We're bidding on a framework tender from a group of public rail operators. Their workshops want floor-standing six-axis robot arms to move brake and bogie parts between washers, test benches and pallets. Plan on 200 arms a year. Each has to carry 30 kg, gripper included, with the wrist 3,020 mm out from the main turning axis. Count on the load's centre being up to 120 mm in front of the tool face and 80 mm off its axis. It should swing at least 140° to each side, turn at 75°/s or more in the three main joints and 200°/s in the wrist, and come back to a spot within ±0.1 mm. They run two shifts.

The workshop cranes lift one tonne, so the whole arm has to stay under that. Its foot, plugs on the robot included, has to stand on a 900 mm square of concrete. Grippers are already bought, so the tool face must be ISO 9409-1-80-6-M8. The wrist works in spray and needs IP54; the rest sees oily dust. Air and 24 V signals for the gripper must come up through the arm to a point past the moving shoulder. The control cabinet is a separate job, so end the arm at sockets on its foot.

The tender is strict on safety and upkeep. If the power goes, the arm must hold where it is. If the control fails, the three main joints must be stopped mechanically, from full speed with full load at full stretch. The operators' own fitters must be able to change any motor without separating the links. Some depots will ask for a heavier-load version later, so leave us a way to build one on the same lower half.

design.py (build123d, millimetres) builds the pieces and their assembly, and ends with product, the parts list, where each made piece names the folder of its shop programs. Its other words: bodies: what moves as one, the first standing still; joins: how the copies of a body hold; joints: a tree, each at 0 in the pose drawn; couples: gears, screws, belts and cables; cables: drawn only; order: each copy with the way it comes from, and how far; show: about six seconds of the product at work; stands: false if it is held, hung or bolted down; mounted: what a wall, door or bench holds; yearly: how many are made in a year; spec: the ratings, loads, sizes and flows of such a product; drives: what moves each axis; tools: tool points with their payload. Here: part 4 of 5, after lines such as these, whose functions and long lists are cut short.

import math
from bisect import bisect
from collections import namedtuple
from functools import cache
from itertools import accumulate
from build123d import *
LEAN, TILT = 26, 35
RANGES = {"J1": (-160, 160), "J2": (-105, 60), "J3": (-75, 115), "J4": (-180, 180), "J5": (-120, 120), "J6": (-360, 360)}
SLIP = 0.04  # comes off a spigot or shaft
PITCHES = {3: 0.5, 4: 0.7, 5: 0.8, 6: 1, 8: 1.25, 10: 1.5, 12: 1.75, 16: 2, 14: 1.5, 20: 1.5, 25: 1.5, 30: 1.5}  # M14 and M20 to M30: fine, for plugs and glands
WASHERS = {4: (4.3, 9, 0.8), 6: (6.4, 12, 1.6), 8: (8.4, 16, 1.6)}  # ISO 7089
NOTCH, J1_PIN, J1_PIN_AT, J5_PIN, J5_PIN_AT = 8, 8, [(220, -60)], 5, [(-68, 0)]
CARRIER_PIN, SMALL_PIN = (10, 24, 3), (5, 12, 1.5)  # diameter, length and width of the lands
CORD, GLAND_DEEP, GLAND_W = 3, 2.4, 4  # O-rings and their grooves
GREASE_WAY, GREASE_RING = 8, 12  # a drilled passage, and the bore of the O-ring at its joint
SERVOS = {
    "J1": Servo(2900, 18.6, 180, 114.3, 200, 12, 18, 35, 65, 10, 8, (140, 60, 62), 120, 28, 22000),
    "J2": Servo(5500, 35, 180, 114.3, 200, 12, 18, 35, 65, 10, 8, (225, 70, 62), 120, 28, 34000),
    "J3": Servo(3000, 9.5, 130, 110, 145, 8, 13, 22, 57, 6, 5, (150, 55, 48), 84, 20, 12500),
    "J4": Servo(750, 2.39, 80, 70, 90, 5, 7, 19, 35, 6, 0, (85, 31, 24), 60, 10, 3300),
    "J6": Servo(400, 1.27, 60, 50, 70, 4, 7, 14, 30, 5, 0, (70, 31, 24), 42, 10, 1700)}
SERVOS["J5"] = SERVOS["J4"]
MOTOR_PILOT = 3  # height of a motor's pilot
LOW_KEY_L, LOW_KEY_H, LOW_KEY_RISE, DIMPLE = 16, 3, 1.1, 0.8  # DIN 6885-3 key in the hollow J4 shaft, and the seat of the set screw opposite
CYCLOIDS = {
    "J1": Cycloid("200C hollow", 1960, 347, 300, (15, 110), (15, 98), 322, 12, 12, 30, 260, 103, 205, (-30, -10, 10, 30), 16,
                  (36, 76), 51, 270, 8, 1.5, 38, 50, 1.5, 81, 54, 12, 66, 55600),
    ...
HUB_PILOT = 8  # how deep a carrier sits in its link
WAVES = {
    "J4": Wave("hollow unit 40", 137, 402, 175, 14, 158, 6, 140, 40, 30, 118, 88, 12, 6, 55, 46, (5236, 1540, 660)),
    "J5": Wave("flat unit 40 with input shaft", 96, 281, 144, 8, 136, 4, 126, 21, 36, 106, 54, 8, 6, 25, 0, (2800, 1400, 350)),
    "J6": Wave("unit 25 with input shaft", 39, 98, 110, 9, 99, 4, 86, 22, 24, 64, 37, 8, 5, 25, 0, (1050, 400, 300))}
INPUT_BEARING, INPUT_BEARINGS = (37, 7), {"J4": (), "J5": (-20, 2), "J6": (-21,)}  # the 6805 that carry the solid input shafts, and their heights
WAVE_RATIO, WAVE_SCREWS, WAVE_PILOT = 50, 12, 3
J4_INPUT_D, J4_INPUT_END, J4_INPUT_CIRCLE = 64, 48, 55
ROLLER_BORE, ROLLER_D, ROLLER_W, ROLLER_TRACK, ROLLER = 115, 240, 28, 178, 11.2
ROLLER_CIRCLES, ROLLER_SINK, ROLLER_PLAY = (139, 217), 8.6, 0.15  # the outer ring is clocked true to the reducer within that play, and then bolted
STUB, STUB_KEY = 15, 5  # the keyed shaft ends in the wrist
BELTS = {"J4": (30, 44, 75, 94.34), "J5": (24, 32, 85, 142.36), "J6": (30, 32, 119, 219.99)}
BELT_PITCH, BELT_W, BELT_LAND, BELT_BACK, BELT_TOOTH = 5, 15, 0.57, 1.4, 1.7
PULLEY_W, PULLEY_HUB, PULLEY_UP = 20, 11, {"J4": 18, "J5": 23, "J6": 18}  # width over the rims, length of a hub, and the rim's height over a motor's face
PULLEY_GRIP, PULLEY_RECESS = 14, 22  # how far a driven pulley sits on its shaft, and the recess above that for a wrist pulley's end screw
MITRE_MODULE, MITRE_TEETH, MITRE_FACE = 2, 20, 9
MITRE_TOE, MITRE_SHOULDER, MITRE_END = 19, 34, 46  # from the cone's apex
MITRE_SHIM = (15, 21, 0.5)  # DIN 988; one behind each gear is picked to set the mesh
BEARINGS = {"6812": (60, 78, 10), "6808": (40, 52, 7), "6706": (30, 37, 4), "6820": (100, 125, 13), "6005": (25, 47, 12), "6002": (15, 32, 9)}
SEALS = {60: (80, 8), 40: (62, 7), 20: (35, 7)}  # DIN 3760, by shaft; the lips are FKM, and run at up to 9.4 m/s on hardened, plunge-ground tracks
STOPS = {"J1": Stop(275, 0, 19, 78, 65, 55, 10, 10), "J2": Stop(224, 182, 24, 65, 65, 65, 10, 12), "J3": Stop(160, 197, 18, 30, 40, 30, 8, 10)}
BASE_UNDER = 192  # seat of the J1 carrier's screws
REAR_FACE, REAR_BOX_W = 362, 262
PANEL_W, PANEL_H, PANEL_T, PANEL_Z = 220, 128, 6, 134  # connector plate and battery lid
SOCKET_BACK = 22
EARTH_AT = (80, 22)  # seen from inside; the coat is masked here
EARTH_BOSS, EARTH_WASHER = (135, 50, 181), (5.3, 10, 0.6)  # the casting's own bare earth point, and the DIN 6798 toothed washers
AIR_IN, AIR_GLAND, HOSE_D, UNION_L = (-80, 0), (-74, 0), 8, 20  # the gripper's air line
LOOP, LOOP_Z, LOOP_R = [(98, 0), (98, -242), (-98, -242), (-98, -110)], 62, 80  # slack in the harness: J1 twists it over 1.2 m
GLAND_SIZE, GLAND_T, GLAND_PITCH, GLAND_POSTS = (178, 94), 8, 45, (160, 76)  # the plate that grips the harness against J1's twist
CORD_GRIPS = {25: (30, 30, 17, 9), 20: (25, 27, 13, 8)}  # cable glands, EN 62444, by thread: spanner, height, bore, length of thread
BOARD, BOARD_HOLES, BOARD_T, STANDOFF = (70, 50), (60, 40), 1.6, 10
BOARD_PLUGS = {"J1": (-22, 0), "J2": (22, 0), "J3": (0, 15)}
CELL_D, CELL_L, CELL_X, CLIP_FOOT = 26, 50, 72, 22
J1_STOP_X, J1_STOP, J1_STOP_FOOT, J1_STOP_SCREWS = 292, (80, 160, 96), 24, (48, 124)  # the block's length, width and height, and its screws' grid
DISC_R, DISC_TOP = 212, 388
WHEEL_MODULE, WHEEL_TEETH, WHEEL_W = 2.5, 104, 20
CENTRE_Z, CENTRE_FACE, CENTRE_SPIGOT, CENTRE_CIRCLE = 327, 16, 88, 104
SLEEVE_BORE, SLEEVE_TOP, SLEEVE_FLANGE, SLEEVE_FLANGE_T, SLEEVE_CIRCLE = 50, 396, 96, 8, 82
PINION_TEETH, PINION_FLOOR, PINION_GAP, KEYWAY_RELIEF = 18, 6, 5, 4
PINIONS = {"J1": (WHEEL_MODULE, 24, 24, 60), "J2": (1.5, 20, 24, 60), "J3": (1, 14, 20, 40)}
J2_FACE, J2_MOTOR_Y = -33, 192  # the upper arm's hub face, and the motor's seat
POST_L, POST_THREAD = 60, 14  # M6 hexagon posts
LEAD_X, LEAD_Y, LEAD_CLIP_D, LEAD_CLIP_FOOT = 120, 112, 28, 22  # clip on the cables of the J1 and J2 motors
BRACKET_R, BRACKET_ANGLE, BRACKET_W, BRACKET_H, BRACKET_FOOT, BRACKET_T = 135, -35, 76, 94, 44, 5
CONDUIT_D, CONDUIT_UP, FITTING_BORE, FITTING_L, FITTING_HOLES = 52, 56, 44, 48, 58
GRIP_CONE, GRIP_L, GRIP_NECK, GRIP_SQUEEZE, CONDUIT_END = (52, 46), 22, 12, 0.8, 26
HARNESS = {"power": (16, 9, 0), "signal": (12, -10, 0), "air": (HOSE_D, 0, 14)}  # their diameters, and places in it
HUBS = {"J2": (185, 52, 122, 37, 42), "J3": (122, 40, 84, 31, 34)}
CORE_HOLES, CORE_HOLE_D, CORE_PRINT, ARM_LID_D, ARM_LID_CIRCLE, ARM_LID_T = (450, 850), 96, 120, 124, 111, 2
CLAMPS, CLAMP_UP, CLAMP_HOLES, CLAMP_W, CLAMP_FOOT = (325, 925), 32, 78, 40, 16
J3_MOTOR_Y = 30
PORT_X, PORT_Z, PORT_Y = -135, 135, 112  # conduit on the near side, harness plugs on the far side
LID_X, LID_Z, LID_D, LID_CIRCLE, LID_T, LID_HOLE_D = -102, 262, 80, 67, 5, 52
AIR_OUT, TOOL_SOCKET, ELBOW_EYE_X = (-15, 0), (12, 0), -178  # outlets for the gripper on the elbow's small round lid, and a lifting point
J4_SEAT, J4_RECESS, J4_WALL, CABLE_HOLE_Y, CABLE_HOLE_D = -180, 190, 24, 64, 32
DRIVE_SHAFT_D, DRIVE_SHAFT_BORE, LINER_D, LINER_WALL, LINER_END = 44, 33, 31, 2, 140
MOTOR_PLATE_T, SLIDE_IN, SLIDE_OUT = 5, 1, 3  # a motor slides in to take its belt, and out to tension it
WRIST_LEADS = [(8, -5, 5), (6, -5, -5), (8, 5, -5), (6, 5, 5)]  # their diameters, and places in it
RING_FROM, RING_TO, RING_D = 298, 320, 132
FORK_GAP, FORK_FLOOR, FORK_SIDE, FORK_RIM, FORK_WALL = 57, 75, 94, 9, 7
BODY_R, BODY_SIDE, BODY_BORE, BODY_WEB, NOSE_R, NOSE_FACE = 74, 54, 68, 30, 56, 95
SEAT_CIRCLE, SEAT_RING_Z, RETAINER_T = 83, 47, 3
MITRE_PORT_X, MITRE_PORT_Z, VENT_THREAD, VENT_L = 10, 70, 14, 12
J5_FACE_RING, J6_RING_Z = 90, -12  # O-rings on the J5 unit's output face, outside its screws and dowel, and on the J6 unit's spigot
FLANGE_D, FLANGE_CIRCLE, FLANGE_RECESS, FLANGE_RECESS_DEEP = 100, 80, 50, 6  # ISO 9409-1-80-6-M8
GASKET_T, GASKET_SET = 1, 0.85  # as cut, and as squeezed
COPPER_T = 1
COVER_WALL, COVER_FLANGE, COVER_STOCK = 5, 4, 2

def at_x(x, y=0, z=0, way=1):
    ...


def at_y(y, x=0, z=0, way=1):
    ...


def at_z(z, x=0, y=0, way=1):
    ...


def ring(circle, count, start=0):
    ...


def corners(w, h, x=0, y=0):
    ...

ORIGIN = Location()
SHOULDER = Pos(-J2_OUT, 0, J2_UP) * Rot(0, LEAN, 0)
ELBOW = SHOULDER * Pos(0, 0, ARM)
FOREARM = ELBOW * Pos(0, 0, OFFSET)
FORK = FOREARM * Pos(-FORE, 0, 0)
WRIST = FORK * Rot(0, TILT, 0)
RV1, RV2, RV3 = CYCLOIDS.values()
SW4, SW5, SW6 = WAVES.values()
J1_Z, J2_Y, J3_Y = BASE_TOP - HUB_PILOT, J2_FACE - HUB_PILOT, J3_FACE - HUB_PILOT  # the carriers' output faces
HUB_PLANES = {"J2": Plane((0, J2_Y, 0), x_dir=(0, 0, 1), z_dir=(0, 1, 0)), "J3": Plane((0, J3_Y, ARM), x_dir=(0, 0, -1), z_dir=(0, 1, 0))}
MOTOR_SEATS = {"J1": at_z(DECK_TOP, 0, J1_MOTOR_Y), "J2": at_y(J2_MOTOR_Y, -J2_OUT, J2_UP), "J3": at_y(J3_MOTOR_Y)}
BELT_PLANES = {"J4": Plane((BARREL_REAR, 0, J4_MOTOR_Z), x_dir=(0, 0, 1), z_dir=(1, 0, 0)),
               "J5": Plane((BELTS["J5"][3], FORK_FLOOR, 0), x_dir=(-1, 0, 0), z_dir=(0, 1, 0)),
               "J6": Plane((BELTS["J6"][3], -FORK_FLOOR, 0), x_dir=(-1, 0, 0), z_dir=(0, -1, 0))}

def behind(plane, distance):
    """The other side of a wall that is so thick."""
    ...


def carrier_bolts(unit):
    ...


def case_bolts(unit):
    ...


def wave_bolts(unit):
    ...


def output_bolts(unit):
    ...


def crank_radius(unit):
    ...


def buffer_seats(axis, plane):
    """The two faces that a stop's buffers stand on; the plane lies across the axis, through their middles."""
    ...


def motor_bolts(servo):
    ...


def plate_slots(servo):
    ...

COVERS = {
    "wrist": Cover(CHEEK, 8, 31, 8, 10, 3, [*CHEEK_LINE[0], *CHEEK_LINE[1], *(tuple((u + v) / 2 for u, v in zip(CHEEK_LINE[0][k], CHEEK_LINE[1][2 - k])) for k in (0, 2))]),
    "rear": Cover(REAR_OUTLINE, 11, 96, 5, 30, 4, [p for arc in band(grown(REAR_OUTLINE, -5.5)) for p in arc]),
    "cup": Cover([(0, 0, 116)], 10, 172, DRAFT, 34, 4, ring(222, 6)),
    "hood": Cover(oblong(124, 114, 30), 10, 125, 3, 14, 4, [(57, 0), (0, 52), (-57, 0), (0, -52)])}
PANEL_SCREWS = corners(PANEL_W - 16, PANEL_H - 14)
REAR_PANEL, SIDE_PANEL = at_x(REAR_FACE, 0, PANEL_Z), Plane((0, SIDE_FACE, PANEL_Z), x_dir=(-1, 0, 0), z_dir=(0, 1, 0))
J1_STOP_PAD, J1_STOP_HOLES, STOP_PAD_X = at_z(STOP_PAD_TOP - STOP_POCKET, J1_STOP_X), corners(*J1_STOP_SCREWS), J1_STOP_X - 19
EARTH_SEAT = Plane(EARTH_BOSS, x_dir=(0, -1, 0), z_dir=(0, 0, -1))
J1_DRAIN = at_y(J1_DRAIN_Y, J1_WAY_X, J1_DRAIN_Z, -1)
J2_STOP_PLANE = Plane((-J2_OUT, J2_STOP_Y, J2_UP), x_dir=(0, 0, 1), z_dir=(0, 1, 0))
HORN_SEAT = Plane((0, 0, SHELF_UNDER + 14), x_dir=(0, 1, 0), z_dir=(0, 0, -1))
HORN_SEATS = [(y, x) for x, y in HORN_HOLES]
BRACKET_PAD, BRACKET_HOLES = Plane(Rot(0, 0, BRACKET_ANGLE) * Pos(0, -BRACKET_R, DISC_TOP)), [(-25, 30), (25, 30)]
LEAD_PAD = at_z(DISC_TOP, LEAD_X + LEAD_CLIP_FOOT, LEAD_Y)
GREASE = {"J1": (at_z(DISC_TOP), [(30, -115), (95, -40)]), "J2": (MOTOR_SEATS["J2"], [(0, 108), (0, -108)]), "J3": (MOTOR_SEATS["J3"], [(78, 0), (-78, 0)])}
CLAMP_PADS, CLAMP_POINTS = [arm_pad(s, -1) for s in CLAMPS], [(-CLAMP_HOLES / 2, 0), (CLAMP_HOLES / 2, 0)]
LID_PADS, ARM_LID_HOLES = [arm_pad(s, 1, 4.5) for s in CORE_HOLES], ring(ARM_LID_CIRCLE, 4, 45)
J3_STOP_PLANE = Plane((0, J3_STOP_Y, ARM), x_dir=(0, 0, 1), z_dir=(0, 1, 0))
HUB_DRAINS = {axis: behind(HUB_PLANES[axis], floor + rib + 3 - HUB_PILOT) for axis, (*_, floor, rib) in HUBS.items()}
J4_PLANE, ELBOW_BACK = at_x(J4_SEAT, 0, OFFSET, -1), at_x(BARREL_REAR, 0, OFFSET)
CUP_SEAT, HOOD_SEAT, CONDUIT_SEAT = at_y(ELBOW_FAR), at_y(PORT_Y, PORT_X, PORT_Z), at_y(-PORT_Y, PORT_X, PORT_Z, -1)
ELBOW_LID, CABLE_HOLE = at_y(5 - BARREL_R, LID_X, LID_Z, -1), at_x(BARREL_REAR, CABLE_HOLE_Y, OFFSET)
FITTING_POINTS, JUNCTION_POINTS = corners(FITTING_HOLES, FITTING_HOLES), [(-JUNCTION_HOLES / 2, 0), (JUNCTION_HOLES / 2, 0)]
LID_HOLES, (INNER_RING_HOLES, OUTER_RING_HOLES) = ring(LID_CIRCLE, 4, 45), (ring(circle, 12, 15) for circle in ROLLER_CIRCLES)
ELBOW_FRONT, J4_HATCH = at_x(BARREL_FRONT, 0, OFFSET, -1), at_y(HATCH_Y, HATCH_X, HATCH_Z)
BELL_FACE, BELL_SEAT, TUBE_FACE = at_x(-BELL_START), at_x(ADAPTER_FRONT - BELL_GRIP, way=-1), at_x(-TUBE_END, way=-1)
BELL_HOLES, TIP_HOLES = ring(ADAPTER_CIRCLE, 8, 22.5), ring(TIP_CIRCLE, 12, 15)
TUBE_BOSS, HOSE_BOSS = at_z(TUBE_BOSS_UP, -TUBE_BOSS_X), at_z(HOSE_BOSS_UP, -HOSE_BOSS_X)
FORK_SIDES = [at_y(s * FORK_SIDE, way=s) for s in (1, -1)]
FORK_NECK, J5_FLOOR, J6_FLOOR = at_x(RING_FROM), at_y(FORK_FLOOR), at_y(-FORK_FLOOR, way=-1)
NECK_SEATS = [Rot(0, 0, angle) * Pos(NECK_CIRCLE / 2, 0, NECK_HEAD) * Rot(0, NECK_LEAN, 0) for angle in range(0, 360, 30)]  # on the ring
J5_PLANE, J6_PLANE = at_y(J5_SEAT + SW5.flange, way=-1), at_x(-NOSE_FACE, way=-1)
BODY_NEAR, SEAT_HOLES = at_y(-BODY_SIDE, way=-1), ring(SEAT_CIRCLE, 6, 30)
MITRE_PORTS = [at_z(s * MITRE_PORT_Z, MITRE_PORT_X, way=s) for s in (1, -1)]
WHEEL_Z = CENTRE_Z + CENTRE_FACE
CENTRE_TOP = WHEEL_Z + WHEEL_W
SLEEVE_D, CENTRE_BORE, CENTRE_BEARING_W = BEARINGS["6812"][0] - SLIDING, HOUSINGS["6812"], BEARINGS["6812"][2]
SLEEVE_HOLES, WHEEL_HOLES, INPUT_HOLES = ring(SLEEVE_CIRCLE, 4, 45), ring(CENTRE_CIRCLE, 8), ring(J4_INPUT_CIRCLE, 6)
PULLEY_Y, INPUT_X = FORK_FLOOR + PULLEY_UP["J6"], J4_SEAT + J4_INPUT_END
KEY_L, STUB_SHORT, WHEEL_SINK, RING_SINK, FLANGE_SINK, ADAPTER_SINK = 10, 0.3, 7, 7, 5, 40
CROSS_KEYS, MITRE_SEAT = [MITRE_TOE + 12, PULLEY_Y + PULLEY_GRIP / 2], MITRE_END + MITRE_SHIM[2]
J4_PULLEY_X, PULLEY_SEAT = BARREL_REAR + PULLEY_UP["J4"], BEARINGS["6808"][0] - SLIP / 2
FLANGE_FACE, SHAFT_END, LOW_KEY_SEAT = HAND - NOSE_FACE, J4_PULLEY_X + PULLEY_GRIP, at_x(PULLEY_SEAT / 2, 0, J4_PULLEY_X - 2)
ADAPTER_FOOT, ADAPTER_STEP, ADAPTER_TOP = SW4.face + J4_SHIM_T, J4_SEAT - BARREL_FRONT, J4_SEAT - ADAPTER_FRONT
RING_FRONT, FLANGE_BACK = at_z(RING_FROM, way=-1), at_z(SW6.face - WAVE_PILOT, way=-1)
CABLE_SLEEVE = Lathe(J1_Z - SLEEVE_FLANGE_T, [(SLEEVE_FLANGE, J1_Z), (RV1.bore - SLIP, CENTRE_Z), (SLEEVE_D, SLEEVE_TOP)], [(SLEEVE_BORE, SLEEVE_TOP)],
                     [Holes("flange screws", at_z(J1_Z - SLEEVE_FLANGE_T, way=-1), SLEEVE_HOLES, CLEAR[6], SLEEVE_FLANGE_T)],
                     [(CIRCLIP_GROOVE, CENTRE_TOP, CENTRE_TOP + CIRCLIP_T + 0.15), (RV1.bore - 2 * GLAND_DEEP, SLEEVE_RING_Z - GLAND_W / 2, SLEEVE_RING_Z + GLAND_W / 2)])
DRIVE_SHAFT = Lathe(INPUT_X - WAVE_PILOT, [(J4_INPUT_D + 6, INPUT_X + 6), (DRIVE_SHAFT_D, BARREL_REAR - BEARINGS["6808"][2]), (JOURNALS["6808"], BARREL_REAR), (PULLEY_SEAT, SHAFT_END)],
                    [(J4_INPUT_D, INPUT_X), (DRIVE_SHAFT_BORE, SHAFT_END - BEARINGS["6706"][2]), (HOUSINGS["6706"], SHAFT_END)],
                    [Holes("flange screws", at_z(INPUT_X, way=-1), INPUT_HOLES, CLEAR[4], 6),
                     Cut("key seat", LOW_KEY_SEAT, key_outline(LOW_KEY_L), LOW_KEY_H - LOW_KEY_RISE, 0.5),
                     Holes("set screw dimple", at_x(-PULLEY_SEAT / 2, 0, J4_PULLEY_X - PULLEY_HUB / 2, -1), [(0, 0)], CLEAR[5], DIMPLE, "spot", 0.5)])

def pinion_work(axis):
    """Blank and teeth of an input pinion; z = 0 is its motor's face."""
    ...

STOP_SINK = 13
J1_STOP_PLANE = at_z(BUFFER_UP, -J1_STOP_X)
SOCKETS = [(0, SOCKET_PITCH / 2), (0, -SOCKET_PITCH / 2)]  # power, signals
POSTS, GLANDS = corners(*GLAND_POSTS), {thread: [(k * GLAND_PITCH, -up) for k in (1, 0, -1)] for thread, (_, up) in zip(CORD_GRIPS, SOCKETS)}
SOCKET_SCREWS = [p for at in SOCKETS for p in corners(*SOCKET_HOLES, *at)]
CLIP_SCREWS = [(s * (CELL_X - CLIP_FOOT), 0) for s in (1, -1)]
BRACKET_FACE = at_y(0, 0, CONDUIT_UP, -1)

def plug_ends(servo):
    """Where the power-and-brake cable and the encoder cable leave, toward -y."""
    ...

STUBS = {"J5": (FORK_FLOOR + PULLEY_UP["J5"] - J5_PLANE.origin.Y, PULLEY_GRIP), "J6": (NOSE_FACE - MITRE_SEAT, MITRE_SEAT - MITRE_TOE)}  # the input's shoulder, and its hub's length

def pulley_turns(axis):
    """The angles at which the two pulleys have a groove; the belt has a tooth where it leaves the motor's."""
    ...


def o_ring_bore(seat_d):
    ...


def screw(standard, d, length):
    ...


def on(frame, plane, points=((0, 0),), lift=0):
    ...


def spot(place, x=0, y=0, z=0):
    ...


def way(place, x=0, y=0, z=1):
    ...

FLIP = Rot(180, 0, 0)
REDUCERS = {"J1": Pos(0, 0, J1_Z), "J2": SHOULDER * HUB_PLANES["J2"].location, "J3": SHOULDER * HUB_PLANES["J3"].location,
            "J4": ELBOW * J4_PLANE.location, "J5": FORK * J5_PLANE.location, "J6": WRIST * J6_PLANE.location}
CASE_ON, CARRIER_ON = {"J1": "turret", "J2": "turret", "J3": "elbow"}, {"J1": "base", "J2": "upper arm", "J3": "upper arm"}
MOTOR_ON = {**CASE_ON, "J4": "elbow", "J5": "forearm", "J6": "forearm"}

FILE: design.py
BELT_AT = {axis: (ELBOW if axis == "J4" else FORK) * plane.location for axis, plane in BELT_PLANES.items()}
MOTORS = {**{axis: MOTOR_SEATS[axis].location * Rot(0, 0, 90) for axis in ("J1", "J2")}, "J3": ELBOW * MOTOR_SEATS["J3"].location,
          **{axis: BELT_AT[axis] * FLIP * Rot(0, 0, turn) for axis, turn in (("J4", 90), ("J5", -90), ("J6", -90))}}
DRIVERS = {axis: at * Pos(0, 0, PULLEY_UP[axis]) * Rot(0, 0, pulley_turns(axis)[0]) for axis, at in BELT_AT.items()}
DRIVEN = {axis: at * Pos(BELTS[axis][3], 0, PULLEY_UP[axis]) * Rot(0, 0, pulley_turns(axis)[1]) for axis, at in BELT_AT.items()}
ROTORS = {"J1": MOTOR_SEATS["J1"].location, "J2": REDUCERS["J2"] * Pos(0, 0, J2_MOTOR_Y - J2_Y), "J3": REDUCERS["J3"] * Pos(0, 0, J3_MOTOR_Y - J3_Y),
          **{axis: at * Pos(0, 0, -PULLEY_UP[axis]) * FLIP for axis, at in DRIVERS.items()}}
DRIVE_SHAFT_AT, LINER_AT, RING_AT = DRIVEN["J4"] * Pos(0, 0, -J4_PULLEY_X), FOREARM * at_x(0).location, FORK * at_x(0).location
J5_INPUT = DRIVEN["J5"] * Pos(0, 0, -STUBS["J5"][0]) * FLIP
CROSS = DRIVEN["J6"] * Pos(0, 0, -PULLEY_Y)
MITRE_TURN = 180 - (pulley_turns("J6")[1] + TILT) + 180 / MITRE_TEETH  # brings a gap to the cross shaft's tooth
MITRES = [CROSS, WRIST * at_x(0, way=-1).location * Rot(0, 0, MITRE_TURN)]
STUB_KEYS = [*((CROSS, z) for z in CROSS_KEYS), (MITRES[1], CROSS_KEYS[0])]
SEAT_AT = WRIST * at_y(0, way=-1).location
STUB_ENDS = [DRIVEN["J5"] * Pos(0, 0, PULLEY_GRIP), DRIVEN["J6"] * Pos(0, 0, PULLEY_GRIP), *(at * Pos(0, 0, MITRE_TOE) * FLIP for at in MITRES)]
STUB_ON, WASHER_T = ["J5 input", "J6 cross shaft", "J6 cross shaft", "J6 input"], 1.6
IN_LID, IN_PLATE = behind(SIDE_PANEL, 0), behind(REAR_PANEL, 0)
CELLS = [IN_LID.location * Rot(0, 0, turn) * Pos(CELL_X, 0, 0) for turn in (180, 0)]
PLUGS = on(ORIGIN, IN_LID, BOARD_PLUGS.values(), STANDOFF + BOARD_T)
FITTINGS = [BRACKET_PAD.location * BRACKET_FACE.location, ELBOW * CONDUIT_SEAT.location]
GLAND_PLANE, LEAD_CLIP = IN_PLATE.offset(POST_L), Pos(LEAD_X, LEAD_Y, DISC_TOP + POST_L) * Rot(0, 0, 180)
EARTH_POINTS = [IN_PLATE.location * Pos(*EARTH_AT), EARTH_SEAT.location]
EARTH_LUGS = [at * Pos(0, 0, EARTH_WASHER[2]) for at in EARTH_POINTS]
UNIONS, (TOOL_SOCKET_AT,) = on(ORIGIN, REAR_PANEL, [AIR_IN], PANEL_T) + on(ELBOW, ELBOW_LID, [AIR_OUT], LID_T), on(ELBOW, ELBOW_LID, [TOOL_SOCKET], LID_T)
BUFFERS = {axis: [frame * face.location for face in buffer_seats(axis, plane)]
           for axis, frame, plane in (("J1", J1_STOP_PAD.location, J1_STOP_PLANE), ("J2", ORIGIN, J2_STOP_PLANE), ("J3", SHOULDER, J3_STOP_PLANE))}
BELL_WASHERS, WEB_WASHERS = on(FOREARM, BELL_SEAT, BELL_HOLES), on(WRIST, at_y(BODY_WEB, way=-1), output_bolts(SW5))
BEARINGS_AT = {"6812": [Pos(0, 0, CENTRE_Z), Pos(0, 0, CENTRE_TOP - CENTRE_BEARING_W)], "6808": on(ELBOW, ELBOW_BACK, lift=-BEARINGS["6808"][2]),
               "6820": on(FORK, J6_FLOOR, lift=-BEARINGS["6820"][2]), "6005": [at * Pos(0, 0, MITRE_SHOULDER) for at in MITRES],
               "6002": on(FORK, J6_FLOOR, lift=-BEARINGS["6002"][2]), "6706": [DRIVE_SHAFT_AT * Pos(0, 0, SHAFT_END - BEARINGS["6706"][2])]}


def motor_seal(axis):
    return MOTORS[axis] * Pos(0, 0, -MOTOR_PILOT - 4 - SEALS[PINIONS[axis][3]][1])


def case_screws(axis):
    unit = CYCLOIDS[axis]
    return on(REDUCERS[axis], at_z(unit.flange[1] - unit.grip, way=-1), case_bolts(unit))


def motor_screws(axis):
    return on(MOTORS[axis], Plane.XY, motor_bolts(SERVOS[axis]), SERVOS[axis].flange)


def pinion_end(axis, lift=0):
    """A copper ring under the screw's head keeps the grease from passing along it to the motor."""
    return [ROTORS[axis] * Pos(0, 0, pinion_work(axis)[0].start - lift) * FLIP]


def plate_screws(axis, lift=0):
    return on(BELT_AT[axis], Plane.XY, plate_slots(SERVOS[axis]), MOTOR_PLATE_T + lift)


def set_screw(at, shaft):
    return [at * at_x(-shaft / 2 - 6, 0, -PULLEY_HUB / 2, -1).location]


CAP, BUTTON, SET, PLUG = "ISO4762", "ISO7380", "ISO4026", "DIN908"
# Joint screws are grade 12.9 in steel and iron, 10.9 where their heads bear on aluminium, and 8.8 where their thread is in it, 2 d deep or more; forearm and wrist are cast in temper T6.
# All but those of covers and earth get thread locker.
BRIGHT_SCREWS = ("J2 carrier screw", "J3 carrier screw", "J6 unit screw")  # coated with zinc flake
Screws = namedtuple("Screws", "standard d length body places")  # body: one for all, or one for each
SCREWS = {
    "Panel screw": Screws(CAP, 5, 12, "base", on(ORIGIN, REAR_PANEL, PANEL_SCREWS, PANEL_T) + on(ORIGIN, SIDE_PANEL, PANEL_SCREWS, PANEL_T)),
    "Socket screw": Screws(CAP, 4, 10, "base", on(ORIGIN, REAR_PANEL, SOCKET_SCREWS, PANEL_T + 4)),
    "Post screw": Screws(BUTTON, 6, 16, "base", on(ORIGIN, REAR_PANEL, POSTS, PANEL_T) + on(ORIGIN, GLAND_PLANE, POSTS, GLAND_T)),
    "Earth screw": Screws(CAP, 5, 8, "base", [at * Pos(0, 0, 1) for at in EARTH_LUGS]),
    "Board screw": Screws(CAP, 3, 6, "base", on(ORIGIN, IN_LID, corners(*BOARD_HOLES), STANDOFF + BOARD_T)),
    "Clip screw": Screws(CAP, 4, 8, "base", on(ORIGIN, IN_LID, CLIP_SCREWS, 2)),
    "Stop block screw": Screws(CAP, 12, 35, "base", on(ORIGIN, J1_STOP_PAD, J1_STOP_HOLES, J1_STOP_FOOT - STOP_SINK)),
    "J1 carrier screw": Screws(CAP, RV1.bolt, 50, "base", on(ORIGIN, at_z(BASE_UNDER, way=-1), carrier_bolts(RV1))),
    "Sleeve screw": Screws(CAP, 6, 16, "base", on(ORIGIN, CABLE_SLEEVE.cuts[0].plane, SLEEVE_HOLES)),
    "Wheel screw": Screws(CAP, 6, 25, "J1 centre gear", on(ORIGIN, at_z(CENTRE_TOP - WHEEL_SINK), WHEEL_HOLES)),
    **{f"{axis} case screw": Screws(CAP, CYCLOIDS[axis].screw, length, CASE_ON[axis], case_screws(axis)) for axis, length in (("J1", 50), ("J2", 50), ("J3", 40))},
    **{f"{axis} motor screw": Screws(CAP, SERVOS[axis].screw, length, MOTOR_ON[axis], motor_screws(axis))
       for axis, length in (("J1", 35), ("J2", 35), ("J3", 25), ("J4", 12), ("J5", 12), ("J6", 12))},
    **{f"{axis} pinion screw": Screws(CAP, SERVOS[axis].end_screw, length, f"{axis} rotor", pinion_end(axis, COPPER_T)) for axis, length in (("J1", 70), ("J2", 65), ("J3", 50))},
    "Horn screw": Screws(CAP, 12, 55, "turret", on(ORIGIN, HORN_SEAT, HORN_SEATS)),
    "Bracket screw": Screws(CAP, 6, 12, "turret", on(ORIGIN, BRACKET_PAD, BRACKET_HOLES, BRACKET_T)),
    "Lower fitting screw": Screws(CAP, 5, 10, "turret", on(FITTINGS[0], Plane.XY, FITTING_POINTS, 5)),
    "Upper fitting screw": Screws(CAP, 5, 12, "elbow", on(FITTINGS[1], Plane.XY, FITTING_POINTS, 5)),
    "Lead clip screw": Screws(CAP, 6, 12, "turret", on(ORIGIN, LEAD_PAD, lift=POST_L + 2)),
    "Grease plug": Screws(PLUG, 14, 12, ["turret"] * 4 + ["elbow"] * 2 + ["base"] + ["upper arm"] * 2 + ["wrist"],
                          [*on(ORIGIN, *GREASE["J1"]), *on(ORIGIN, *GREASE["J2"]), *on(ELBOW, *GREASE["J3"]), J1_DRAIN.location,
                           *(SHOULDER * drain.location for drain in HUB_DRAINS.values()), WRIST * MITRE_PORTS[1].location]),
    **{f"{axis} carrier screw": Screws(CAP, CYCLOIDS[axis].bolt, length, "upper arm", on(SHOULDER, behind(HUB_PLANES[axis], HUBS[axis][3] - HUB_PILOT), carrier_bolts(CYCLOIDS[axis])))
       for axis, length in (("J2", 55), ("J3", 40))},
    "Clamp screw": Screws(CAP, 6, 25, "upper arm", [p for pad in CLAMP_PADS for p in on(SHOULDER, pad, CLAMP_POINTS, CLAMP_FOOT)]),
    "Arm lid screw": Screws(BUTTON, 4, 10, "upper arm", [p for pad in LID_PADS for p in on(SHOULDER, pad, ARM_LID_HOLES, ARM_LID_T)]),
    "Elbow lid screw": Screws(BUTTON, 4, 12, "elbow", on(ELBOW, ELBOW_LID, LID_HOLES, LID_T)),
    "Hatch screw": Screws(BUTTON, 4, 10, "elbow", on(ELBOW, J4_HATCH, ARM_LID_HOLES, ARM_LID_T)),
    "Cup screw": Screws(CAP, 4, 10, "elbow", on(ELBOW, CUP_SEAT, COVERS["cup"].points, COVER_FLANGE)),
    "Hood screw": Screws(CAP, 4, 10, "elbow", on(ELBOW, HOOD_SEAT, COVERS["hood"].points, COVER_FLANGE)),
    "Harness plug screw": Screws(CAP, 4, 10, "elbow", on(ELBOW, HOOD_SEAT, JUNCTION_POINTS, 3)),
    "Rear cover screw": Screws(CAP, 4, 10, "elbow", on(ELBOW, ELBOW_BACK, COVERS["rear"].points, COVER_FLANGE)),
    **{f"{axis} plate screw": Screws(CAP, 4, 12, MOTOR_ON[axis], plate_screws(axis, WASHERS[4][2])) for axis in BELTS},
    "Set screw": Screws(SET, 5, 6, ["J4 rotor", "J5 rotor", "J6 rotor", "J4 input"],
                        [p for axis, at in DRIVERS.items() for p in set_screw(at, SERVOS[axis].shaft - SLIP / 2)] + set_screw(DRIVEN["J4"], PULLEY_SEAT - 2 * DIMPLE)),
    "J4 unit screw": Screws(CAP, SW4.screw, 25, "elbow", on(ELBOW, J4_PLANE, wave_bolts(SW4), SW4.flange)),
    "Drive shaft screw": Screws(CAP, 4, 12, "J4 input", on(DRIVE_SHAFT_AT, at_z(DRIVE_SHAFT.outside[0][1]), INPUT_HOLES)),
    "Outer ring screw": Screws(CAP, 8, 35, "elbow", on(ELBOW, ELBOW_FRONT, OUTER_RING_HOLES, -ROLLER_SINK)),
    "Inner ring screw": Screws(CAP, 8, 50, "forearm", on(REDUCERS["J4"], at_z(ADAPTER_TOP), INNER_RING_HOLES)),
    "J4 output screw": Screws(CAP, SW4.bolt, 35, "forearm", on(REDUCERS["J4"], at_z(ADAPTER_TOP - ADAPTER_SINK), output_bolts(SW4))),
    "Bell screw": Screws(CAP, 8, 35, "forearm", [at * Pos(0, 0, WASHERS[8][2]) for at in BELL_WASHERS]),
    "Core plug": Screws(PLUG, 30, 16, "forearm", on(FOREARM, TUBE_BOSS)),
    "Tip screw": Screws(CAP, 6, 30, "forearm", on(RING_AT, RING_FRONT, TIP_HOLES, -RING_SINK)),
    "Neck screw": Screws(CAP, 5, 35, "forearm", [RING_AT * at for at in NECK_SEATS]),
    "J5 unit screw": Screws(CAP, SW5.screw, 18, "forearm", on(FORK, behind(J5_PLANE, 0), wave_bolts(SW5))),
    "Wrist cover screw": Screws(BUTTON, 3, 10, "forearm", [p for side in FORK_SIDES for p in on(FORK, side, COVERS["wrist"].points, GASKET_SET + COVER_FLANGE)]),
    "J5 output screw": Screws(CAP, SW5.bolt, 20, "wrist", [at * Pos(0, 0, WASHERS[6][2]) for at in WEB_WASHERS]),
    "Seat screw": Screws(CAP, 5, 35, "wrist", on(SEAT_AT, at_z(FORK_FLOOR), SEAT_HOLES, RETAINER_T)),
    "End screw": Screws(BUTTON, 6, 12, STUB_ON, [at * Pos(0, 0, WASHER_T) for at in STUB_ENDS]),
    "J6 unit screw": Screws(CAP, SW6.screw, 20, "wrist", on(WRIST, J6_PLANE, wave_bolts(SW6), SW6.flange)),
    "Flange screw": Screws(CAP, SW6.bolt, 12, "flange", on(WRIST, J6_PLANE, output_bolts(SW6), FLANGE_FACE - FLANGE_RECESS_DEEP - FLANGE_SINK))}


def screws(name):
    return copies(screw(*SCREWS[name][:3]), SCREWS[name].places)


def copies(piece, places):
    return [place * piece for place in places]


# ================================================================ cables
def cable(d, *route, finish="black rubber"):
    """A cable along (body, point) corners, each rounded as widely as its straights allow, up to ten diameters or a radius given with it."""
    points = [corner[1] for corner in route]
    ways = [(b - a).normalized() for a, b in zip(points, points[1:])]
    turns = [0, *(math.tan(math.radians(u.get_angle(v)) / 2) for u, v in zip(ways, ways[1:])), 0]
    room = [0.97 * (b - a).length / max(s + t, 1e-6) for a, b, s, t in zip(points, points[1:], turns, turns[1:])]
    through = [[route[0][0], points[0], ways[0]]]
    for k in range(1, len(points) - 1):
        back = min(room[k - 1], room[k], *(route[k][2:] or [10 * d])) * turns[k]
        if back > 1:
            through.append([route[k][0], points[k] - ways[k - 1] * back, ways[k - 1]])
        through.append([route[k][0], points[k] + ways[k] * back, ways[k]])
    return {"d": d, "finish": finish, "through": through + [[route[-1][0], points[-1], ways[-1]]]}


def via(body, frame, *points):
    return [(body, spot(frame, *p)) for p in points]


def to_motor(axis, plug, lead):
    x, y, z = plug_ends(SERVOS[axis])[plug]
    return via(MOTOR_ON[axis], MOTORS[axis], (x, y - lead, z), (x, y, z))


def from_socket(socket, gland, turn):
    """From the back of a socket through a gland, to the x where it turns toward the loop."""
    return via("base", Pos(0, gland * GLAND_PITCH, PANEL_Z + SOCKETS[socket][1]), (PINS_X, 0, 0), (turn, 0, 0))


def up_the_sleeve(start, x, y, top):
    """On from a gland, round the loop in the base and through J1, at (x, y) in the bundle."""
    line = [Vector(0, 0, top), *(Vector(*p, LOOP_Z) for p in [(0, 0), *LOOP[::-1]])]
    aside, loop = Vector(x, y), []
    for before, corner, after in zip(line, line[1:], line[2:]):
        u, v = (corner - before).normalized(), (after - corner).normalized()
        mitre, inward = (u + v).normalized(), (v - u * u.dot(v)).normalized()
        loop.insert(0, ("base", corner + aside - u * (aside.dot(mitre) / u.dot(mitre)), LOOP_R - aside.dot(inward)))
        aside -= mitre * 2 * aside.dot(mitre)
    return [*start[:-1], (*start[-1], LOOP_R), *loop, ("turret", Vector(x, y, top), top - SLEEVE_TOP + 6)]


def through_clip(start, x, y, aside, up, end):
    """That way, and on through the clip on the turret."""
    return up_the_sleeve(start, x, y, LEAD_Z + up) + via("turret", Pos(LEAD_X + aside, 0, LEAD_Z + up), (0, y, 0), (0, end, 0))


def from_plugs(x, z, y=64):
    return via("elbow", ELBOW, (PORT_X + x, PORT_Y, PORT_Z + z), (PORT_X + x, y, PORT_Z + z))


def wrist_lead(k, plug, *rest):
    """Out through the elbow's back, round under the rear cover and through J4; it twists over the 1.4 m between the grommets of elbow and ring."""
    d, y, z = WRIST_LEADS[k]
    turn = LINER_END + 4 + CABLE_HOLE_Y / 2 - y
    return cable(d, *from_plugs(*plug), *via("elbow", FOREARM, (-10, CABLE_HOLE_Y - y, z), (turn, CABLE_HOLE_Y - y, z), (turn, y, z)),
                 *via("forearm", FORK, (RING_FROM - 23, y, z)), *rest, finish=(POWER, SIGNAL)[k % 2])


def into_conduit(k, name, lead):
    _, x, y = HARNESS[name]
    return via(("turret", "elbow")[k], FITTINGS[k], (x, y, -lead), (x, y, CONDUIT_END))


def across_elbow(name):
    """From the upper grip to the plugs, in a bow that lets their frame be drawn out of its window."""
    x = HARNESS[name][1]
    return [*into_conduit(1, name, 48)[::-1], *via("elbow", ELBOW, (PORT_X + x, -4, PORT_Z + 54)), *from_plugs(x, -20, 66)[::-1]]


def to_lid(outlet):
    return via("elbow", outlet, (0, 0, -UNION_L - 50), (0, 0, -UNION_L))


PINS_X, BRACKET_Z = REAR_FACE + PANEL_T - SOCKET_BACK, DISC_TOP + CONDUIT_UP
LEAD_Z = DISC_TOP + POST_L + 1 + LEAD_CLIP_D / 2
POWER, SIGNAL = "orange rubber", "green rubber"
CABLES = [
    cable(12, *through_clip(from_socket(0, 0, 40), 8, 14, -7, -3, 226), *to_motor("J1", 0, 85)),
    cable(7, *through_clip(from_socket(1, 1, 80), -5, 18, -4, 7, 190), *to_motor("J1", 1, 100)),
    cable(14, *through_clip(from_socket(0, 1, 10), 15, 0, 6, -3, 300), *via("turret", ORIGIN, (-60, 310, 520)), *to_motor("J2", 0, 90)),
    cable(7, *through_clip(from_socket(1, 0, 90), 1, 4, 4, 8, 300), *via("turret", ORIGIN, (-55, 320, 535)), *to_motor("J2", 1, 90)),
    cable(16, *up_the_sleeve(from_socket(0, -1, 50), 2, -13, BRACKET_Z), *into_conduit(0, "power", 30)),
    cable(12, *up_the_sleeve(from_socket(1, -1, 85), -14, -4, BRACKET_Z), *into_conduit(0, "signal", 30)),
    cable(CONDUIT_D, *via("turret", FITTINGS[0], (0, 0, CONDUIT_END), (0, 0, 295)), *via("upper arm", SHOULDER, (20, -350, 30)),
          *via("upper arm", SHOULDER * CLAMP_PADS[0].location, (0, -110, CLAMP_UP), (0, 190, CLAMP_UP)),
          *via("upper arm", SHOULDER * CLAMP_PADS[1].location, (0, -170, CLAMP_UP), (0, 70, CLAMP_UP)),
          *via("upper arm", ELBOW, (-15, -430, 20)), *via("elbow", FITTINGS[1], (0, 0, 175), (0, 0, CONDUIT_END)), finish="black plastic"),
    cable(16, *across_elbow("power"), finish=POWER),
    cable(12, *across_elbow("signal"), finish=SIGNAL),
    cable(10, *from_plugs(20, 8, 72), *via("elbow", ELBOW, (52, 52, 175), (52, 52, 74)), *to_motor("J3", 0, 54), finish=POWER),
    cable(6, *from_plugs(14, 2, 70), *via("elbow", ELBOW, (38, 70, 138), (38, 70, 80), (40, 200, 80)), *to_motor("J3", 1, 54), finish=SIGNAL),
    cable(8, *from_plugs(24, 19, 38), *via("elbow", ELBOW, (-84, 35, 228)), *to_motor("J4", 0, 38), finish=POWER),
    cable(6, *from_plugs(7, 2, 34), *via("elbow", ELBOW, (-76, 24, 214)), *to_motor("J4", 1, 24), finish=SIGNAL),
    wrist_lead(0, (-22, 22), *via("forearm", FORK, (250, -8, 36)), *to_motor("J5", 0, 30)),
    wrist_lead(1, (-13, 10), *via("forearm", FORK, (250, -24, 36)), *to_motor("J5", 1, 45)),
    wrist_lead(2, (-5, 4), *to_motor("J6", 0, 26)),
    wrist_lead(3, (-20, 10), *to_motor("J6", 1, 20)),
    *(cable(2.5, *via("base", at, (0, CELL_L / 2, 14), (0, CELL_L / 2 + 16, 14), (-22, CELL_L / 2 + 16, 38)), *via("base", plug, (0, 0, 32), (0, 0, 10)), finish="red plastic")
      for at, plug in zip(CELLS, PLUGS)),
    cable(3, *via("base", PLUGS[2], (0, 0, 10), (0, 0, 170)), *via("base", ORIGIN, (PINS_X - 14, 103, PANEL_Z - 10), (PINS_X - 14, GLAND_PITCH / 2, PANEL_Z),
          *((x, GLAND_PITCH / 2, PANEL_Z + SOCKETS[1][1]) for x in (PINS_X - 14, PINS_X))), finish="red plastic"),
    cable(4, *via("base", EARTH_LUGS[0], (0, -22, 3), (0, -37, 3), (0, -37, 44), (-45, -18, 44)),
          *via("base", ORIGIN, *((x, GLAND_PITCH / 2, PANEL_Z + SOCKETS[0][1]) for x in (PINS_X - 28, PINS_X))), finish="green plastic"),
    cable(4, *via("base", EARTH_LUGS[1], (0, -22, 3), (0, -50, 3)), *via("base", Pos(PINS_X, 0, PANEL_Z + SOCKETS[0][1]), (-100, 101, 0), (-18, 101, 0), (-18, 70, 0), (-18, 50, 12), (0, 50, 12)),
          finish="green plastic"),
    cable(HOSE_D, *up_the_sleeve(via("base", UNIONS[0], (0, 0, -UNION_L), (0, 0, -UNION_L - 10)) + via("base", GLAND_PLANE.location * Pos(*AIR_GLAND), (0, 0, -10), (0, 0, 194)),
                                 -12, 9, BRACKET_Z + HARNESS["air"][2]), *into_conduit(0, "air", 30), finish="black plastic"),
    cable(HOSE_D, *into_conduit(1, "air", 56)[::-1], *via("elbow", ELBOW, (PORT_X, -50, PORT_Z + 50)), *to_lid(UNIONS[1]), finish="black plastic"),
    cable(6, *from_plugs(22, -8, 20), *via("elbow", ELBOW, (-90, -62, 190)), *to_lid(TOOL_SOCKET_AT), finish=SIGNAL)]


# ================================================================ list of pieces
YELLOW, BLACK = "#f5b800 paint", "#1e1e20 paint"
IRON, DUCTILE, ALLOY, GEAR_STEEL, C45, SHEET = "cast iron", "ductile iron", "aluminium A356", "case-hardening steel 16MnCr5", "steel C45", "mild steel S235"
TOUGH_STEEL = "alloy steel 42CrMo4"  # bought quenched and tempered
MADE = {
    "Base": (DUCTILE, BLACK), "Turret": (DUCTILE, YELLOW), "Near horn": (IRON, YELLOW), "Far horn": (IRON, YELLOW), "Upper arm": (DUCTILE, YELLOW),
    "Elbow housing": (DUCTILE, YELLOW), "Forearm": (ALLOY, YELLOW), "Wrist fork": (ALLOY, YELLOW), "Wrist body": (ALLOY, YELLOW),
    "Wrist cover": (ALLOY, "#303032 paint"), "Rear cover": (ALLOY, BLACK), "Motor cup": (ALLOY, BLACK), "Harness hood": (ALLOY, BLACK),
    **{f"{axis} pinion": (GEAR_STEEL, "bright steel") for axis in PINIONS}, **{name: (TOUGH_STEEL, "bright steel") for name in ("Centre gear", "Centre wheel")},
    **{name: (C45, "blackened steel") for name in ("Cable sleeve", "Drive shaft", "Wrist ring", "Cross shaft", "Tool flange")}, "Stop block": (TOUGH_STEEL, "blackened steel"),
    "Forearm adapter": ("aluminium 7075-T6", "aluminium"), "Bearing seat": ("aluminium 7075-T6", "aluminium"), "Cable liner": ("aluminium 6063-T6", "aluminium"),
    "Connector plate": (SHEET, BLACK), "Battery lid": (SHEET, BLACK), "Conduit bracket": (SHEET, BLACK), "Arm lid": (SHEET, YELLOW),
    **{name: (SHEET, "zinc steel") for name in ("Core lid", "Gland plate", "Bearing retainer", "Large motor plate", "Small motor plate")},
    "J4 shim": (SHEET, "blackened steel"), "Cable guide": ("PVC", "grey plastic"), "Wrist gasket": ("rubber NBR", "black rubber"), "Battery board": ("FR4", "green plastic")}


def bought(what, finish, material, grams, threads=(), **more):
    return {"bought": what, "finish": finish, "material": material, "grams": round(grams, 1), **({"threads": list(threads)} if threads else {}), **more}


def threads(d, points, start, end, male=False):
    return [{"male": male, "d": d, "pitch": PITCHES[d], "from": [x, y, start], "to": [x, y, end]} for x, y in points]


def ratio(axis):
    """Turns of the motor for one of the joint."""
    if axis in BELTS:
        return WAVE_RATIO * BELTS[axis][1] / BELTS[axis][0]
    unit = CYCLOIDS[axis]
    return (1 + unit.pins * unit.planet / unit.sun) * (WHEEL_TEETH / PINION_TEETH if axis == "J1" else 1)


def servo_pieces(axis, servo):
    what = f"{axis} AC servo motor {servo.frame} frame, 400 V {servo.watts} W, {servo.torque} N m at {round(9.55 * servo.watts / servo.torque, -2):.0f} rpm, with 24 V brake and 23 bit absolute encoder"
    end = threads(servo.end_screw, [(0, 0)], -servo.reach, 2.5 * servo.end_screw - servo.reach) if servo.end_screw else ()
    return {f"{axis} stator": bought(what, BLACK, "steel", 0.58 * servo.grams), f"{axis} rotor": bought(what, "bright steel", "steel", 0.24 * servo.grams, end),
            f"{axis} brake": bought(what, BLACK, "steel", 0.14 * servo.grams), f"{axis} encoder": bought(what, BLACK, "aluminium", 0.04 * servo.grams)}


def cycloid_pieces(axis, unit):
    what = f"two-stage cycloidal reducer {unit.size}, {1 + unit.pins * unit.planet / unit.sun:.0f} to 1, {unit.torque} N m"
    taps = threads(unit.bolt, carrier_bolts(unit), 0, 2 * unit.bolt) + (threads(6, SLEEVE_HOLES, 0, 12) if unit.bore else [])
    shares = {"reducer case": 0.28, "reducer carrier": 0.42, "crankshaft": 0.02, "first disc": 0.095, "second disc": 0.095, "main bearing": 0.024}
    return {**{f"{axis} {name}": bought(what, "bright steel", "alloy steel", share * unit.grams, taps if "carrier" in name else ()) for name, share in shares.items()},
            f"{axis} output seal": bought(what, "black rubber", "rubber FKM", 0.002 * unit.grams), f"{axis} O-ring": {"bought": f"ORING {o_ring_bore(unit.body)}x{CORD}"}}


def wave_pieces(axis, unit):
    what = f"strain wave reducer, {unit.size}, {WAVE_RATIO} to 1, {unit.torque} N m"
    end = -J4_INPUT_END if unit.bore else STUB_SHORT - sum(STUBS[axis])
    small, _, count, _ = BELTS[axis]
    return {f"{axis} reducer housing": bought(what, "bright steel", "alloy steel", unit.grams[0]),
            f"{axis} reducer output": bought(what, "bright steel", "bearing steel", unit.grams[1], threads(unit.bolt, output_bolts(unit), unit.face, unit.face - 2.3 * unit.bolt)),
            f"{axis} wave generator": bought(what, "bright steel", "alloy steel", unit.grams[2], threads(4, INPUT_HOLES, end, end + 7) if unit.bore else threads(6, [(0, 0)], end, end + 13)),
            **({f"{axis} input bearing": bought(what, "bright steel", "bearing steel", 22)} if INPUT_BEARINGS[axis] else {}),
            f"{axis} belt": bought(f"timing belt round-tooth 5 mm, {BELT_W} wide, endless, {count * BELT_PITCH} long, {count} teeth", "black rubber", "rubber", 0.28 * count, flexible=True),
            f"{axis} motor pulley": pulley_piece(small, SERVOS[axis].shaft, 32)}

def pulley_piece(teeth, bore, hub_d=0):
    tap = [{"male": False, "d": 5, "pitch": PITCHES[5], "from": [-hub_d / 2, 0, -PULLEY_HUB / 2], "to": [-bore / 2, 0, -PULLEY_HUB / 2]}]
    return bought(f"timing pulley HTD 5M, {teeth} teeth, {BELT_W} mm belt, bore {bore}", "aluminium", "aluminium", 3.3 * teeth, tap if hub_d else ())


def screw_piece(name, s):
    if s.standard == PLUG:
        return bought(f"screw plug DIN 908 M{s.d}x{PITCHES[s.d]} with seal", YELLOW if name == "Core plug" else "zinc steel", "steel", 0.1 * s.d ** 2, threads(s.d, [(0, 0)], 0, -s.length, True))
    return {"bought": f"{s.standard} M{s.d}x{s.length}", **({"finish": "zinc steel"} if name in BRIGHT_SCREWS else {})}


PIECES = {
    **{name: {"folder": name.lower().replace(" ", "_"), "material": material, "finish": finish} for name, (material, finish) in MADE.items()},
    **{name: piece for table, pieces in ((SERVOS, servo_pieces), (CYCLOIDS, cycloid_pieces), (WAVES, wave_pieces)) for item in table.items() for name, piece in pieces(*item).items()},
    **{f"Bearing {size} {side} ring": bought(f"deep groove ball bearing {size}-2RS, {bore} x {d} x {width}", "bright steel", "bearing steel", 0.002 * (d * d - bore * bore) * width)
       for size, (bore, d, width) in BEARINGS.items() for side in ("inner", "outer")},
    **{f"Forearm bearing {side} ring": bought(f"bolted crossed roller bearing {ROLLER_BORE} x {ROLLER_D} x {ROLLER_W}, static 135 kN", "bright steel", "bearing steel", grams, taps)
       for side, grams, taps in (("inner", 2830, threads(8, INNER_RING_HOLES, ROLLER_W, 0)), ("outer", 3970, ()))},
    **{name: screw_piece(name, s) for name, s in SCREWS.items()},
    "Power socket": bought("heavy-duty connector socket 24 B, modular inserts 690 V 70 A and 16 A, two levers", "grey paint", "aluminium", 420),
    "Signal socket": bought("heavy-duty connector socket 24 B, 64 contacts 250 V 10 A, two levers", "grey paint", "aluminium", 380),
    "Earth lug": bought("ring terminal M5, 6 mm2", "tin", "copper", 3),
    "Earth washer": bought("toothed lock washer DIN 6798 A M5", "zinc steel", "spring steel", 0.3),
    "Air union": bought(f"push-in bulkhead union M14 x 1.5 for {HOSE_D} mm hose, 10 bar", "nickel", "brass", 25, threads(14, [(0, 0)], 0, -UNION_L, True)),
    "Tool socket": bought("round panel socket M12, 8 pins, 30 V 2 A, with M20 x 1.5 mounting thread", "nickel", "brass", 30, threads(20, [(0, 0)], 0, -UNION_L, True)),
    "Standoff": bought("hexagon standoff M3x10, male and female", "brass", "brass", 2, threads(3, [(0, 0)], 0, -PANEL_T, True) + threads(3, [(0, 0)], STANDOFF, STANDOFF - 6)),
    "Gland post": bought(f"hexagon standoff M6x{POST_L}, female and female", "zinc steel", "steel", 35, threads(6, [(0, 0)], 0, POST_THREAD) + threads(6, [(0, 0)], POST_L, POST_L - POST_THREAD)),
    "Clip post": bought(f"hexagon standoff M6x{POST_L}, male and female", "zinc steel", "steel", 40, threads(6, [(0, 0)], 0, -10, True) + threads(6, [(0, 0)], POST_L, POST_L - POST_THREAD)),
    **{f"M{size} cable gland": bought(f"cable gland M{size} x 1.5, cable up to {bore} mm, nylon", "light grey plastic", "PA6", 0.03 * size ** 2, threads(size, [(0, 0)], 0, -stud, True))
       for size, (_, _, bore, stud) in CORD_GRIPS.items()},
    "Lead clip": bought(f"P-clip {LEAD_CLIP_D} mm, rubber-lined", "zinc steel", "steel", 12),
    **{f"{name} grommet": bought(f"push-on end grommet for a {d} mm tube", "black rubber", "rubber NBR", d / 6) for name, d in (("Sleeve", 60), ("Liner", 30))},
    "Zero plug": bought(f"push-in blanking plug for a {J5_PIN} mm hole", "black rubber", "rubber NBR", 0.3),
    "Base grommet": bought(f"sleeve grommet for a {SLEEVE_BORE} mm hole", "black rubber", "rubber NBR", 9),
    **{f"{name} grommet": bought(f"slit strain relief grommet for four cables in a {CABLE_HOLE_D} mm hole", "black rubber", "rubber NBR", 20) for name in ("Elbow", "Ring")},
    **{f"M{size} sealing ring": bought(f"flat sealing ring DIN 7603 {size} x {size + 4} x {COPPER_T}, copper", "copper", "copper", 0.07 * size) for size in (8, 5)},
    "Plate washer": {"bought": "ISO7089 M4"}, "J5 output washer": {"bought": "ISO7089 M6"}, "Bell washer": {"bought": "ISO7089 M8"},
    "Board plug": bought("keyed header and plug XH, 2 pins, 3 A", "white plastic", "PA6", 0.5),
    "Backup cell": bought("lithium thionyl chloride primary cell ER26500, 3.6 V 8.5 Ah, with fuse and lead", "blue plastic", "steel", 55),
    "Cell clip": bought("P-clip 26 mm", "zinc steel", "steel", 12),
    **{name: bought(f"polyurethane stop buffer {s.d} x {s.height}, 90 Shore A, with stud M{s.stud}", finish, "TPU", 0.0014 * s.d ** 2 * s.height, threads(s.stud, [(0, 0)], 0, -s.stud_l, True))
       for (name, finish), s in zip((("Buffer", "black plastic"), ("J2 buffer", "#e0b030 plastic"), ("J3 buffer", "#e0b030 plastic")), STOPS.values())},
    "Sleeve O-ring": {"bought": f"ORING {o_ring_bore(RV1.bore)}x{CORD}"}, "Seat O-ring": {"bought": f"ORING {o_ring_bore(BODY_BORE)}x{CORD}"},
    "Passage O-ring": {"bought": f"ORING {GREASE_RING}x{CORD}"},
    "J5 O-ring": {"bought": f"ORING {J5_FACE_RING}x{CORD}"}, "J6 O-ring": {"bought": f"ORING {o_ring_bore(SW6.body)}x{CORD}"},
    "Vent plug": bought(f"gearbox vent plug M{VENT_THREAD} x 1.5 with relief valve, opens at 0.2 bar, with seal", "zinc steel", "steel", 20, threads(VENT_THREAD, [(0, 0)], 0, -VENT_L, True)),
    "Circlip": bought("shaft circlip DIN 471 60 x 2, groove 57 x 2.15", "blackened steel", "spring steel", 13, flexible=True),
    **{f"{name} oil seal": bought(f"rotary shaft seal {shaft} x {d} x {width}, type AS, fkm", "black rubber", "rubber FKM", shaft / 2)
       for name, (shaft, (d, width)) in zip(("Large", "Small", "Wrist"), SEALS.items())},
    **{f"{name} dowel": bought(f"diamond locating pin {d} x {length}, hardened and ground, shank p6, head g6", "bright steel", "steel", 0.005 * d * d * length)
       for name, (d, length, _) in (("Carrier", CARRIER_PIN), ("Forearm", SMALL_PIN), ("Output", SMALL_PIN))},
    "Conduit fitting": bought("flanged fitting for corrugated conduit NW 48, with a cone for strain relief", "black plastic", "PA6", 90),
    "Harness grip": bought("slit strain relief insert NW 48, for cables of 16, 12 and 8 mm", "black rubber", "rubber NBR", 60),
    "Conduit clamp": bought("clamp for corrugated conduit NW 48", "black plastic", "PA6", 80),
    "Harness plugs": bought("frame with four keyed harness connectors, 500 V 25 A", "black plastic", "PA6", 260),
    "Drive shaft pulley": pulley_piece(BELTS["J4"][1], BEARINGS["6808"][0], 56), "Wrist pulley": pulley_piece(BELTS["J5"][1], STUB),
    "Mitre gear": bought(f"mitre gear module {MITRE_MODULE}, {MITRE_TEETH} teeth, hardened and lapped, ground hub, bore {STUB} with keyway", "bright steel", "alloy steel", 130),
    "Key": bought(f"parallel key DIN 6885 A 5 x 5 x {KEY_L}", "bright steel", "steel", 2),
    "Low key": bought(f"parallel key DIN 6885-3 A 5 x {LOW_KEY_H} x {LOW_KEY_L}", "bright steel", "steel", 2),
    "Mitre shim": bought("shim ring {} x {} x {}, steel, DIN 988".format(*MITRE_SHIM), "bright steel", "steel", 0.7),
    "Pulley spacer": bought(f"spacer sleeve 15.2 x 20 x {PULLEY_UP['J6']}", "bright steel", "steel", 19),
    "End washer": bought("large washer ISO 7093 M6", "zinc steel", "steel", 3)}


# ================================================================ bodies, joints and gearing
def first(*names):
    return [f"{name}-1" for name in names]


def several(name, last=None, start=1):
    return [f"{name}-{k}" for k in range(start, (last or len(SCREWS[name].places)) + 1)]


def rings(size, k=1):
    return [f"Bearing {size} inner ring-{k}", f"Bearing {size} outer ring-{k}"]


COPPER_RINGS = {"J1": "M8 sealing ring-1", "J2": "M8 sealing ring-2", "J3": "M5 sealing ring-1"}
BODIES = {
    "base": [*first("Base", "Cable sleeve"), *several("Bearing 6812 inner ring", 2)],
    "turret": [*first("Turret", "Near horn", "Far horn", "Conduit bracket", "Conduit fitting", "Harness grip", "Clip post", "Lead clip"), *several("J2 buffer", 2), *several("Large oil seal", 3)],
    "upper arm": ["Upper arm-1", *several("J3 buffer", 2), *several("Passage O-ring", 3, 2), *several("Arm lid", 2), *several("Conduit clamp", 2), *several("Carrier dowel", 3, 2)],
    "elbow": [*first("Elbow housing", "Core lid", "Motor cup", "Harness hood", "Harness plugs", "Rear cover", "Small oil seal", "J4 reducer housing", "J4 belt",
                     "Large motor plate", "Bearing 6808 outer ring", "Forearm bearing outer ring", "Elbow grommet", "Tool socket"), "Air union-2", "Conduit fitting-2",
              "Harness grip-2", "Arm lid-3", *several("Plate washer", 4)],
    "forearm": [*first("J4 reducer output", "Forearm adapter", "Cable liner", "Forearm", "Wrist ring", "Wrist fork", "J5 reducer housing", "J5 belt", "J6 belt", "Small motor plate",
                       "Bearing 6820 outer ring", "Bearing 6706 inner ring", "Forearm bearing inner ring", "J4 shim", "Output dowel", "Cable guide", "Liner grommet", "Ring grommet", "Zero plug"),
                "Large motor plate-2", *several("Plate washer", 12, 5), *several("Bell washer", 8), *several("Forearm dowel", 3), *several("Wrist gasket", 2), *several("Wrist cover", 2)],
    "wrist": [*first("Wrist body", "Bearing seat", "Seat O-ring", "Bearing retainer", "J5 reducer output", "J6 reducer housing", "Bearing 6820 inner ring", "Bearing 6002 outer ring"),
              *first("Wrist oil seal", "J5 O-ring", "J6 O-ring", "Vent plug"), "Output dowel-2", *several("J5 output washer", SW5.bolts), *several("Bearing 6005 outer ring", 2)],
    "flange": [*first("J6 reducer output", "Tool flange"), "Output dowel-3"],
    "J1 centre gear": [*first("Centre gear", "Centre wheel"), *several("Bearing 6812 outer ring", 2)],
    "J4 input": first("J4 wave generator", "Drive shaft", "Drive shaft pulley", "Low key", "Bearing 6808 inner ring", "Bearing 6706 outer ring"),
    "J5 input": [*first("J5 wave generator", "Wrist pulley", "End washer"), *several("J5 input bearing", 2)],
    "J6 cross shaft": [*first("Cross shaft", "Mitre gear", "Mitre shim", "Pulley spacer", "Bearing 6005 inner ring", "Bearing 6002 inner ring"), "Wrist pulley-2", *several("Key", 2), *several("End washer", 3, 2)],
    "J6 input": ["J6 wave generator-1", "J6 input bearing-1", "Mitre gear-2", "Mitre shim-2", "Key-3", "Bearing 6005 inner ring-2", "End washer-4"],
    **{f"{axis} rotor": first(f"{axis} rotor", f"{axis} motor pulley" if axis in BELTS else f"{axis} pinion") for axis in RANGES}}


def hinge(name, parent, place, z=0, moves=None):
    return {"name": name, "type": "hinge", "on": parent, "moves": moves or name, "at": spot(place, 0, 0, z), "axis": way(place)}


def main_axis(name, parent, moves, place, z=0, pose=0):
    return {**hinge(name, parent, place, z, moves), "range": [end - pose for end in RANGES[name]]}


def geared(follows, drive, factor, follower, driver, unit=False):
    return {"follows": follows, "drive": drive, "ratio": factor, "between": [follower, driver], **({"unit": True} if unit else {})}


JOINTS = [main_axis("J1", "base", "turret", REDUCERS["J1"], RV1.height / 2), main_axis("J2", "turret", "upper arm", REDUCERS["J2"], -J2_Y, LEAN),
          main_axis("J3", "upper arm", "elbow", REDUCERS["J3"], RV3.height / 2), main_axis("J4", "elbow", "forearm", REDUCERS["J4"]),
          main_axis("J5", "forearm", "wrist", FORK * at_y(0).location, pose=TILT), main_axis("J6", "wrist", "flange", REDUCERS["J6"]),
          hinge("J1 centre gear", "base", ORIGIN, WHEEL_Z), hinge("J4 input", "elbow", DRIVEN["J4"]), hinge("J5 input", "forearm", DRIVEN["J5"]),
          hinge("J6 cross shaft", "wrist", CROSS, MITRE_END), hinge("J6 input", "wrist", REDUCERS["J6"]),
          *(hinge(f"{axis} rotor", MOTOR_ON[axis], BELT_AT.get(axis, ROTORS[axis])) for axis in RANGES)]
COUPLES = []
for axis, unit in CYCLOIDS.items():
    output, orbits = ("carrier", unit.pins) if axis == "J2" else ("case", -unit.pins)  # of a disc, for one turn of the joint
    BODIES[CASE_ON[axis]] += [*first(f"{axis} reducer case", f"{axis} output seal", f"{axis} O-ring"), *several(f"{axis} main bearing", 2)]
    BODIES[f"{axis} rotor"].append(COPPER_RINGS[axis])
    BODIES[CARRIER_ON[axis]] += first(f"{axis} reducer carrier")
    for k, place in enumerate(on(REDUCERS[axis], Plane.XY, ring(2 * crank_radius(unit), 3)), 1):
        BODIES[f"{axis} crank {k}"] = [f"{axis} crankshaft-{k}"]
        JOINTS.append(hinge(f"{axis} crank {k}", CARRIER_ON[axis], place, unit.discs[0]))
    for name, side in ((f"{axis} first disc", 1), (f"{axis} second disc", -1)):
        BODIES[name] = first(name)
        JOINTS.append(hinge(name, f"{axis} crank 1", REDUCERS[axis] * Pos(crank_radius(unit) + side * unit.throw, 0, 0), sum(unit.discs) / 2))
        COUPLES.append(geared(name, axis, orbits, f"{name}-1", f"{axis} reducer {output}-1", True))
    COUPLES += [geared(f"{axis} crank {k}", f"{axis} first disc", -1, f"{axis} crankshaft-{k}", f"{axis} first disc-1", True) for k in (1, 2, 3)]
    if axis != "J1":
        COUPLES.append(geared(f"{axis} rotor", f"{axis} crank 1", -ratio(axis) / unit.pins, f"{axis} pinion-1", f"{axis} crankshaft-1"))
COUPLES += [
    geared("J1 centre gear", "J1 crank 1", -RV1.planet / RV1.sun, "Centre gear-1", "J1 crankshaft-1"),
    geared("J1 rotor", "J1 centre gear", -ratio("J1") * RV1.sun / RV1.planet / RV1.pins, "J1 pinion-1", "Centre wheel-1"),
    *(geared(f"{axis} input", axis, WAVE_RATIO * (1 if axis == "J4" else -1), f"{axis} wave generator-1", f"{axis} reducer output-1", True) for axis in WAVES),
    geared("J6 cross shaft", "J6 input", -1, "Mitre gear-1", "Mitre gear-2"),
    # The J6 belt passes J5, so its motor also turns with J5; only the drive's "with" says so
    *({"follows": f"{axis} rotor", "drive": drive, "between": [f"{axis} motor pulley-1", wheel], "belt": f"{axis} belt-1"}
      for axis, drive, wheel in (("J4", "J4 input", "Drive shaft pulley-1"), ("J5", "J5 input", "Wrist pulley-1"), ("J6", "J6 cross shaft", "Wrist pulley-2")))]
for axis in RANGES:
    BODIES[MOTOR_ON[axis]] += first(f"{axis} stator", f"{axis} brake", f"{axis} encoder")
for name, s in SCREWS.items():
    for k, copy in enumerate(several(name)):
        BODIES[s.body if isinstance(s.body, str) else s.body[k]].append(copy)
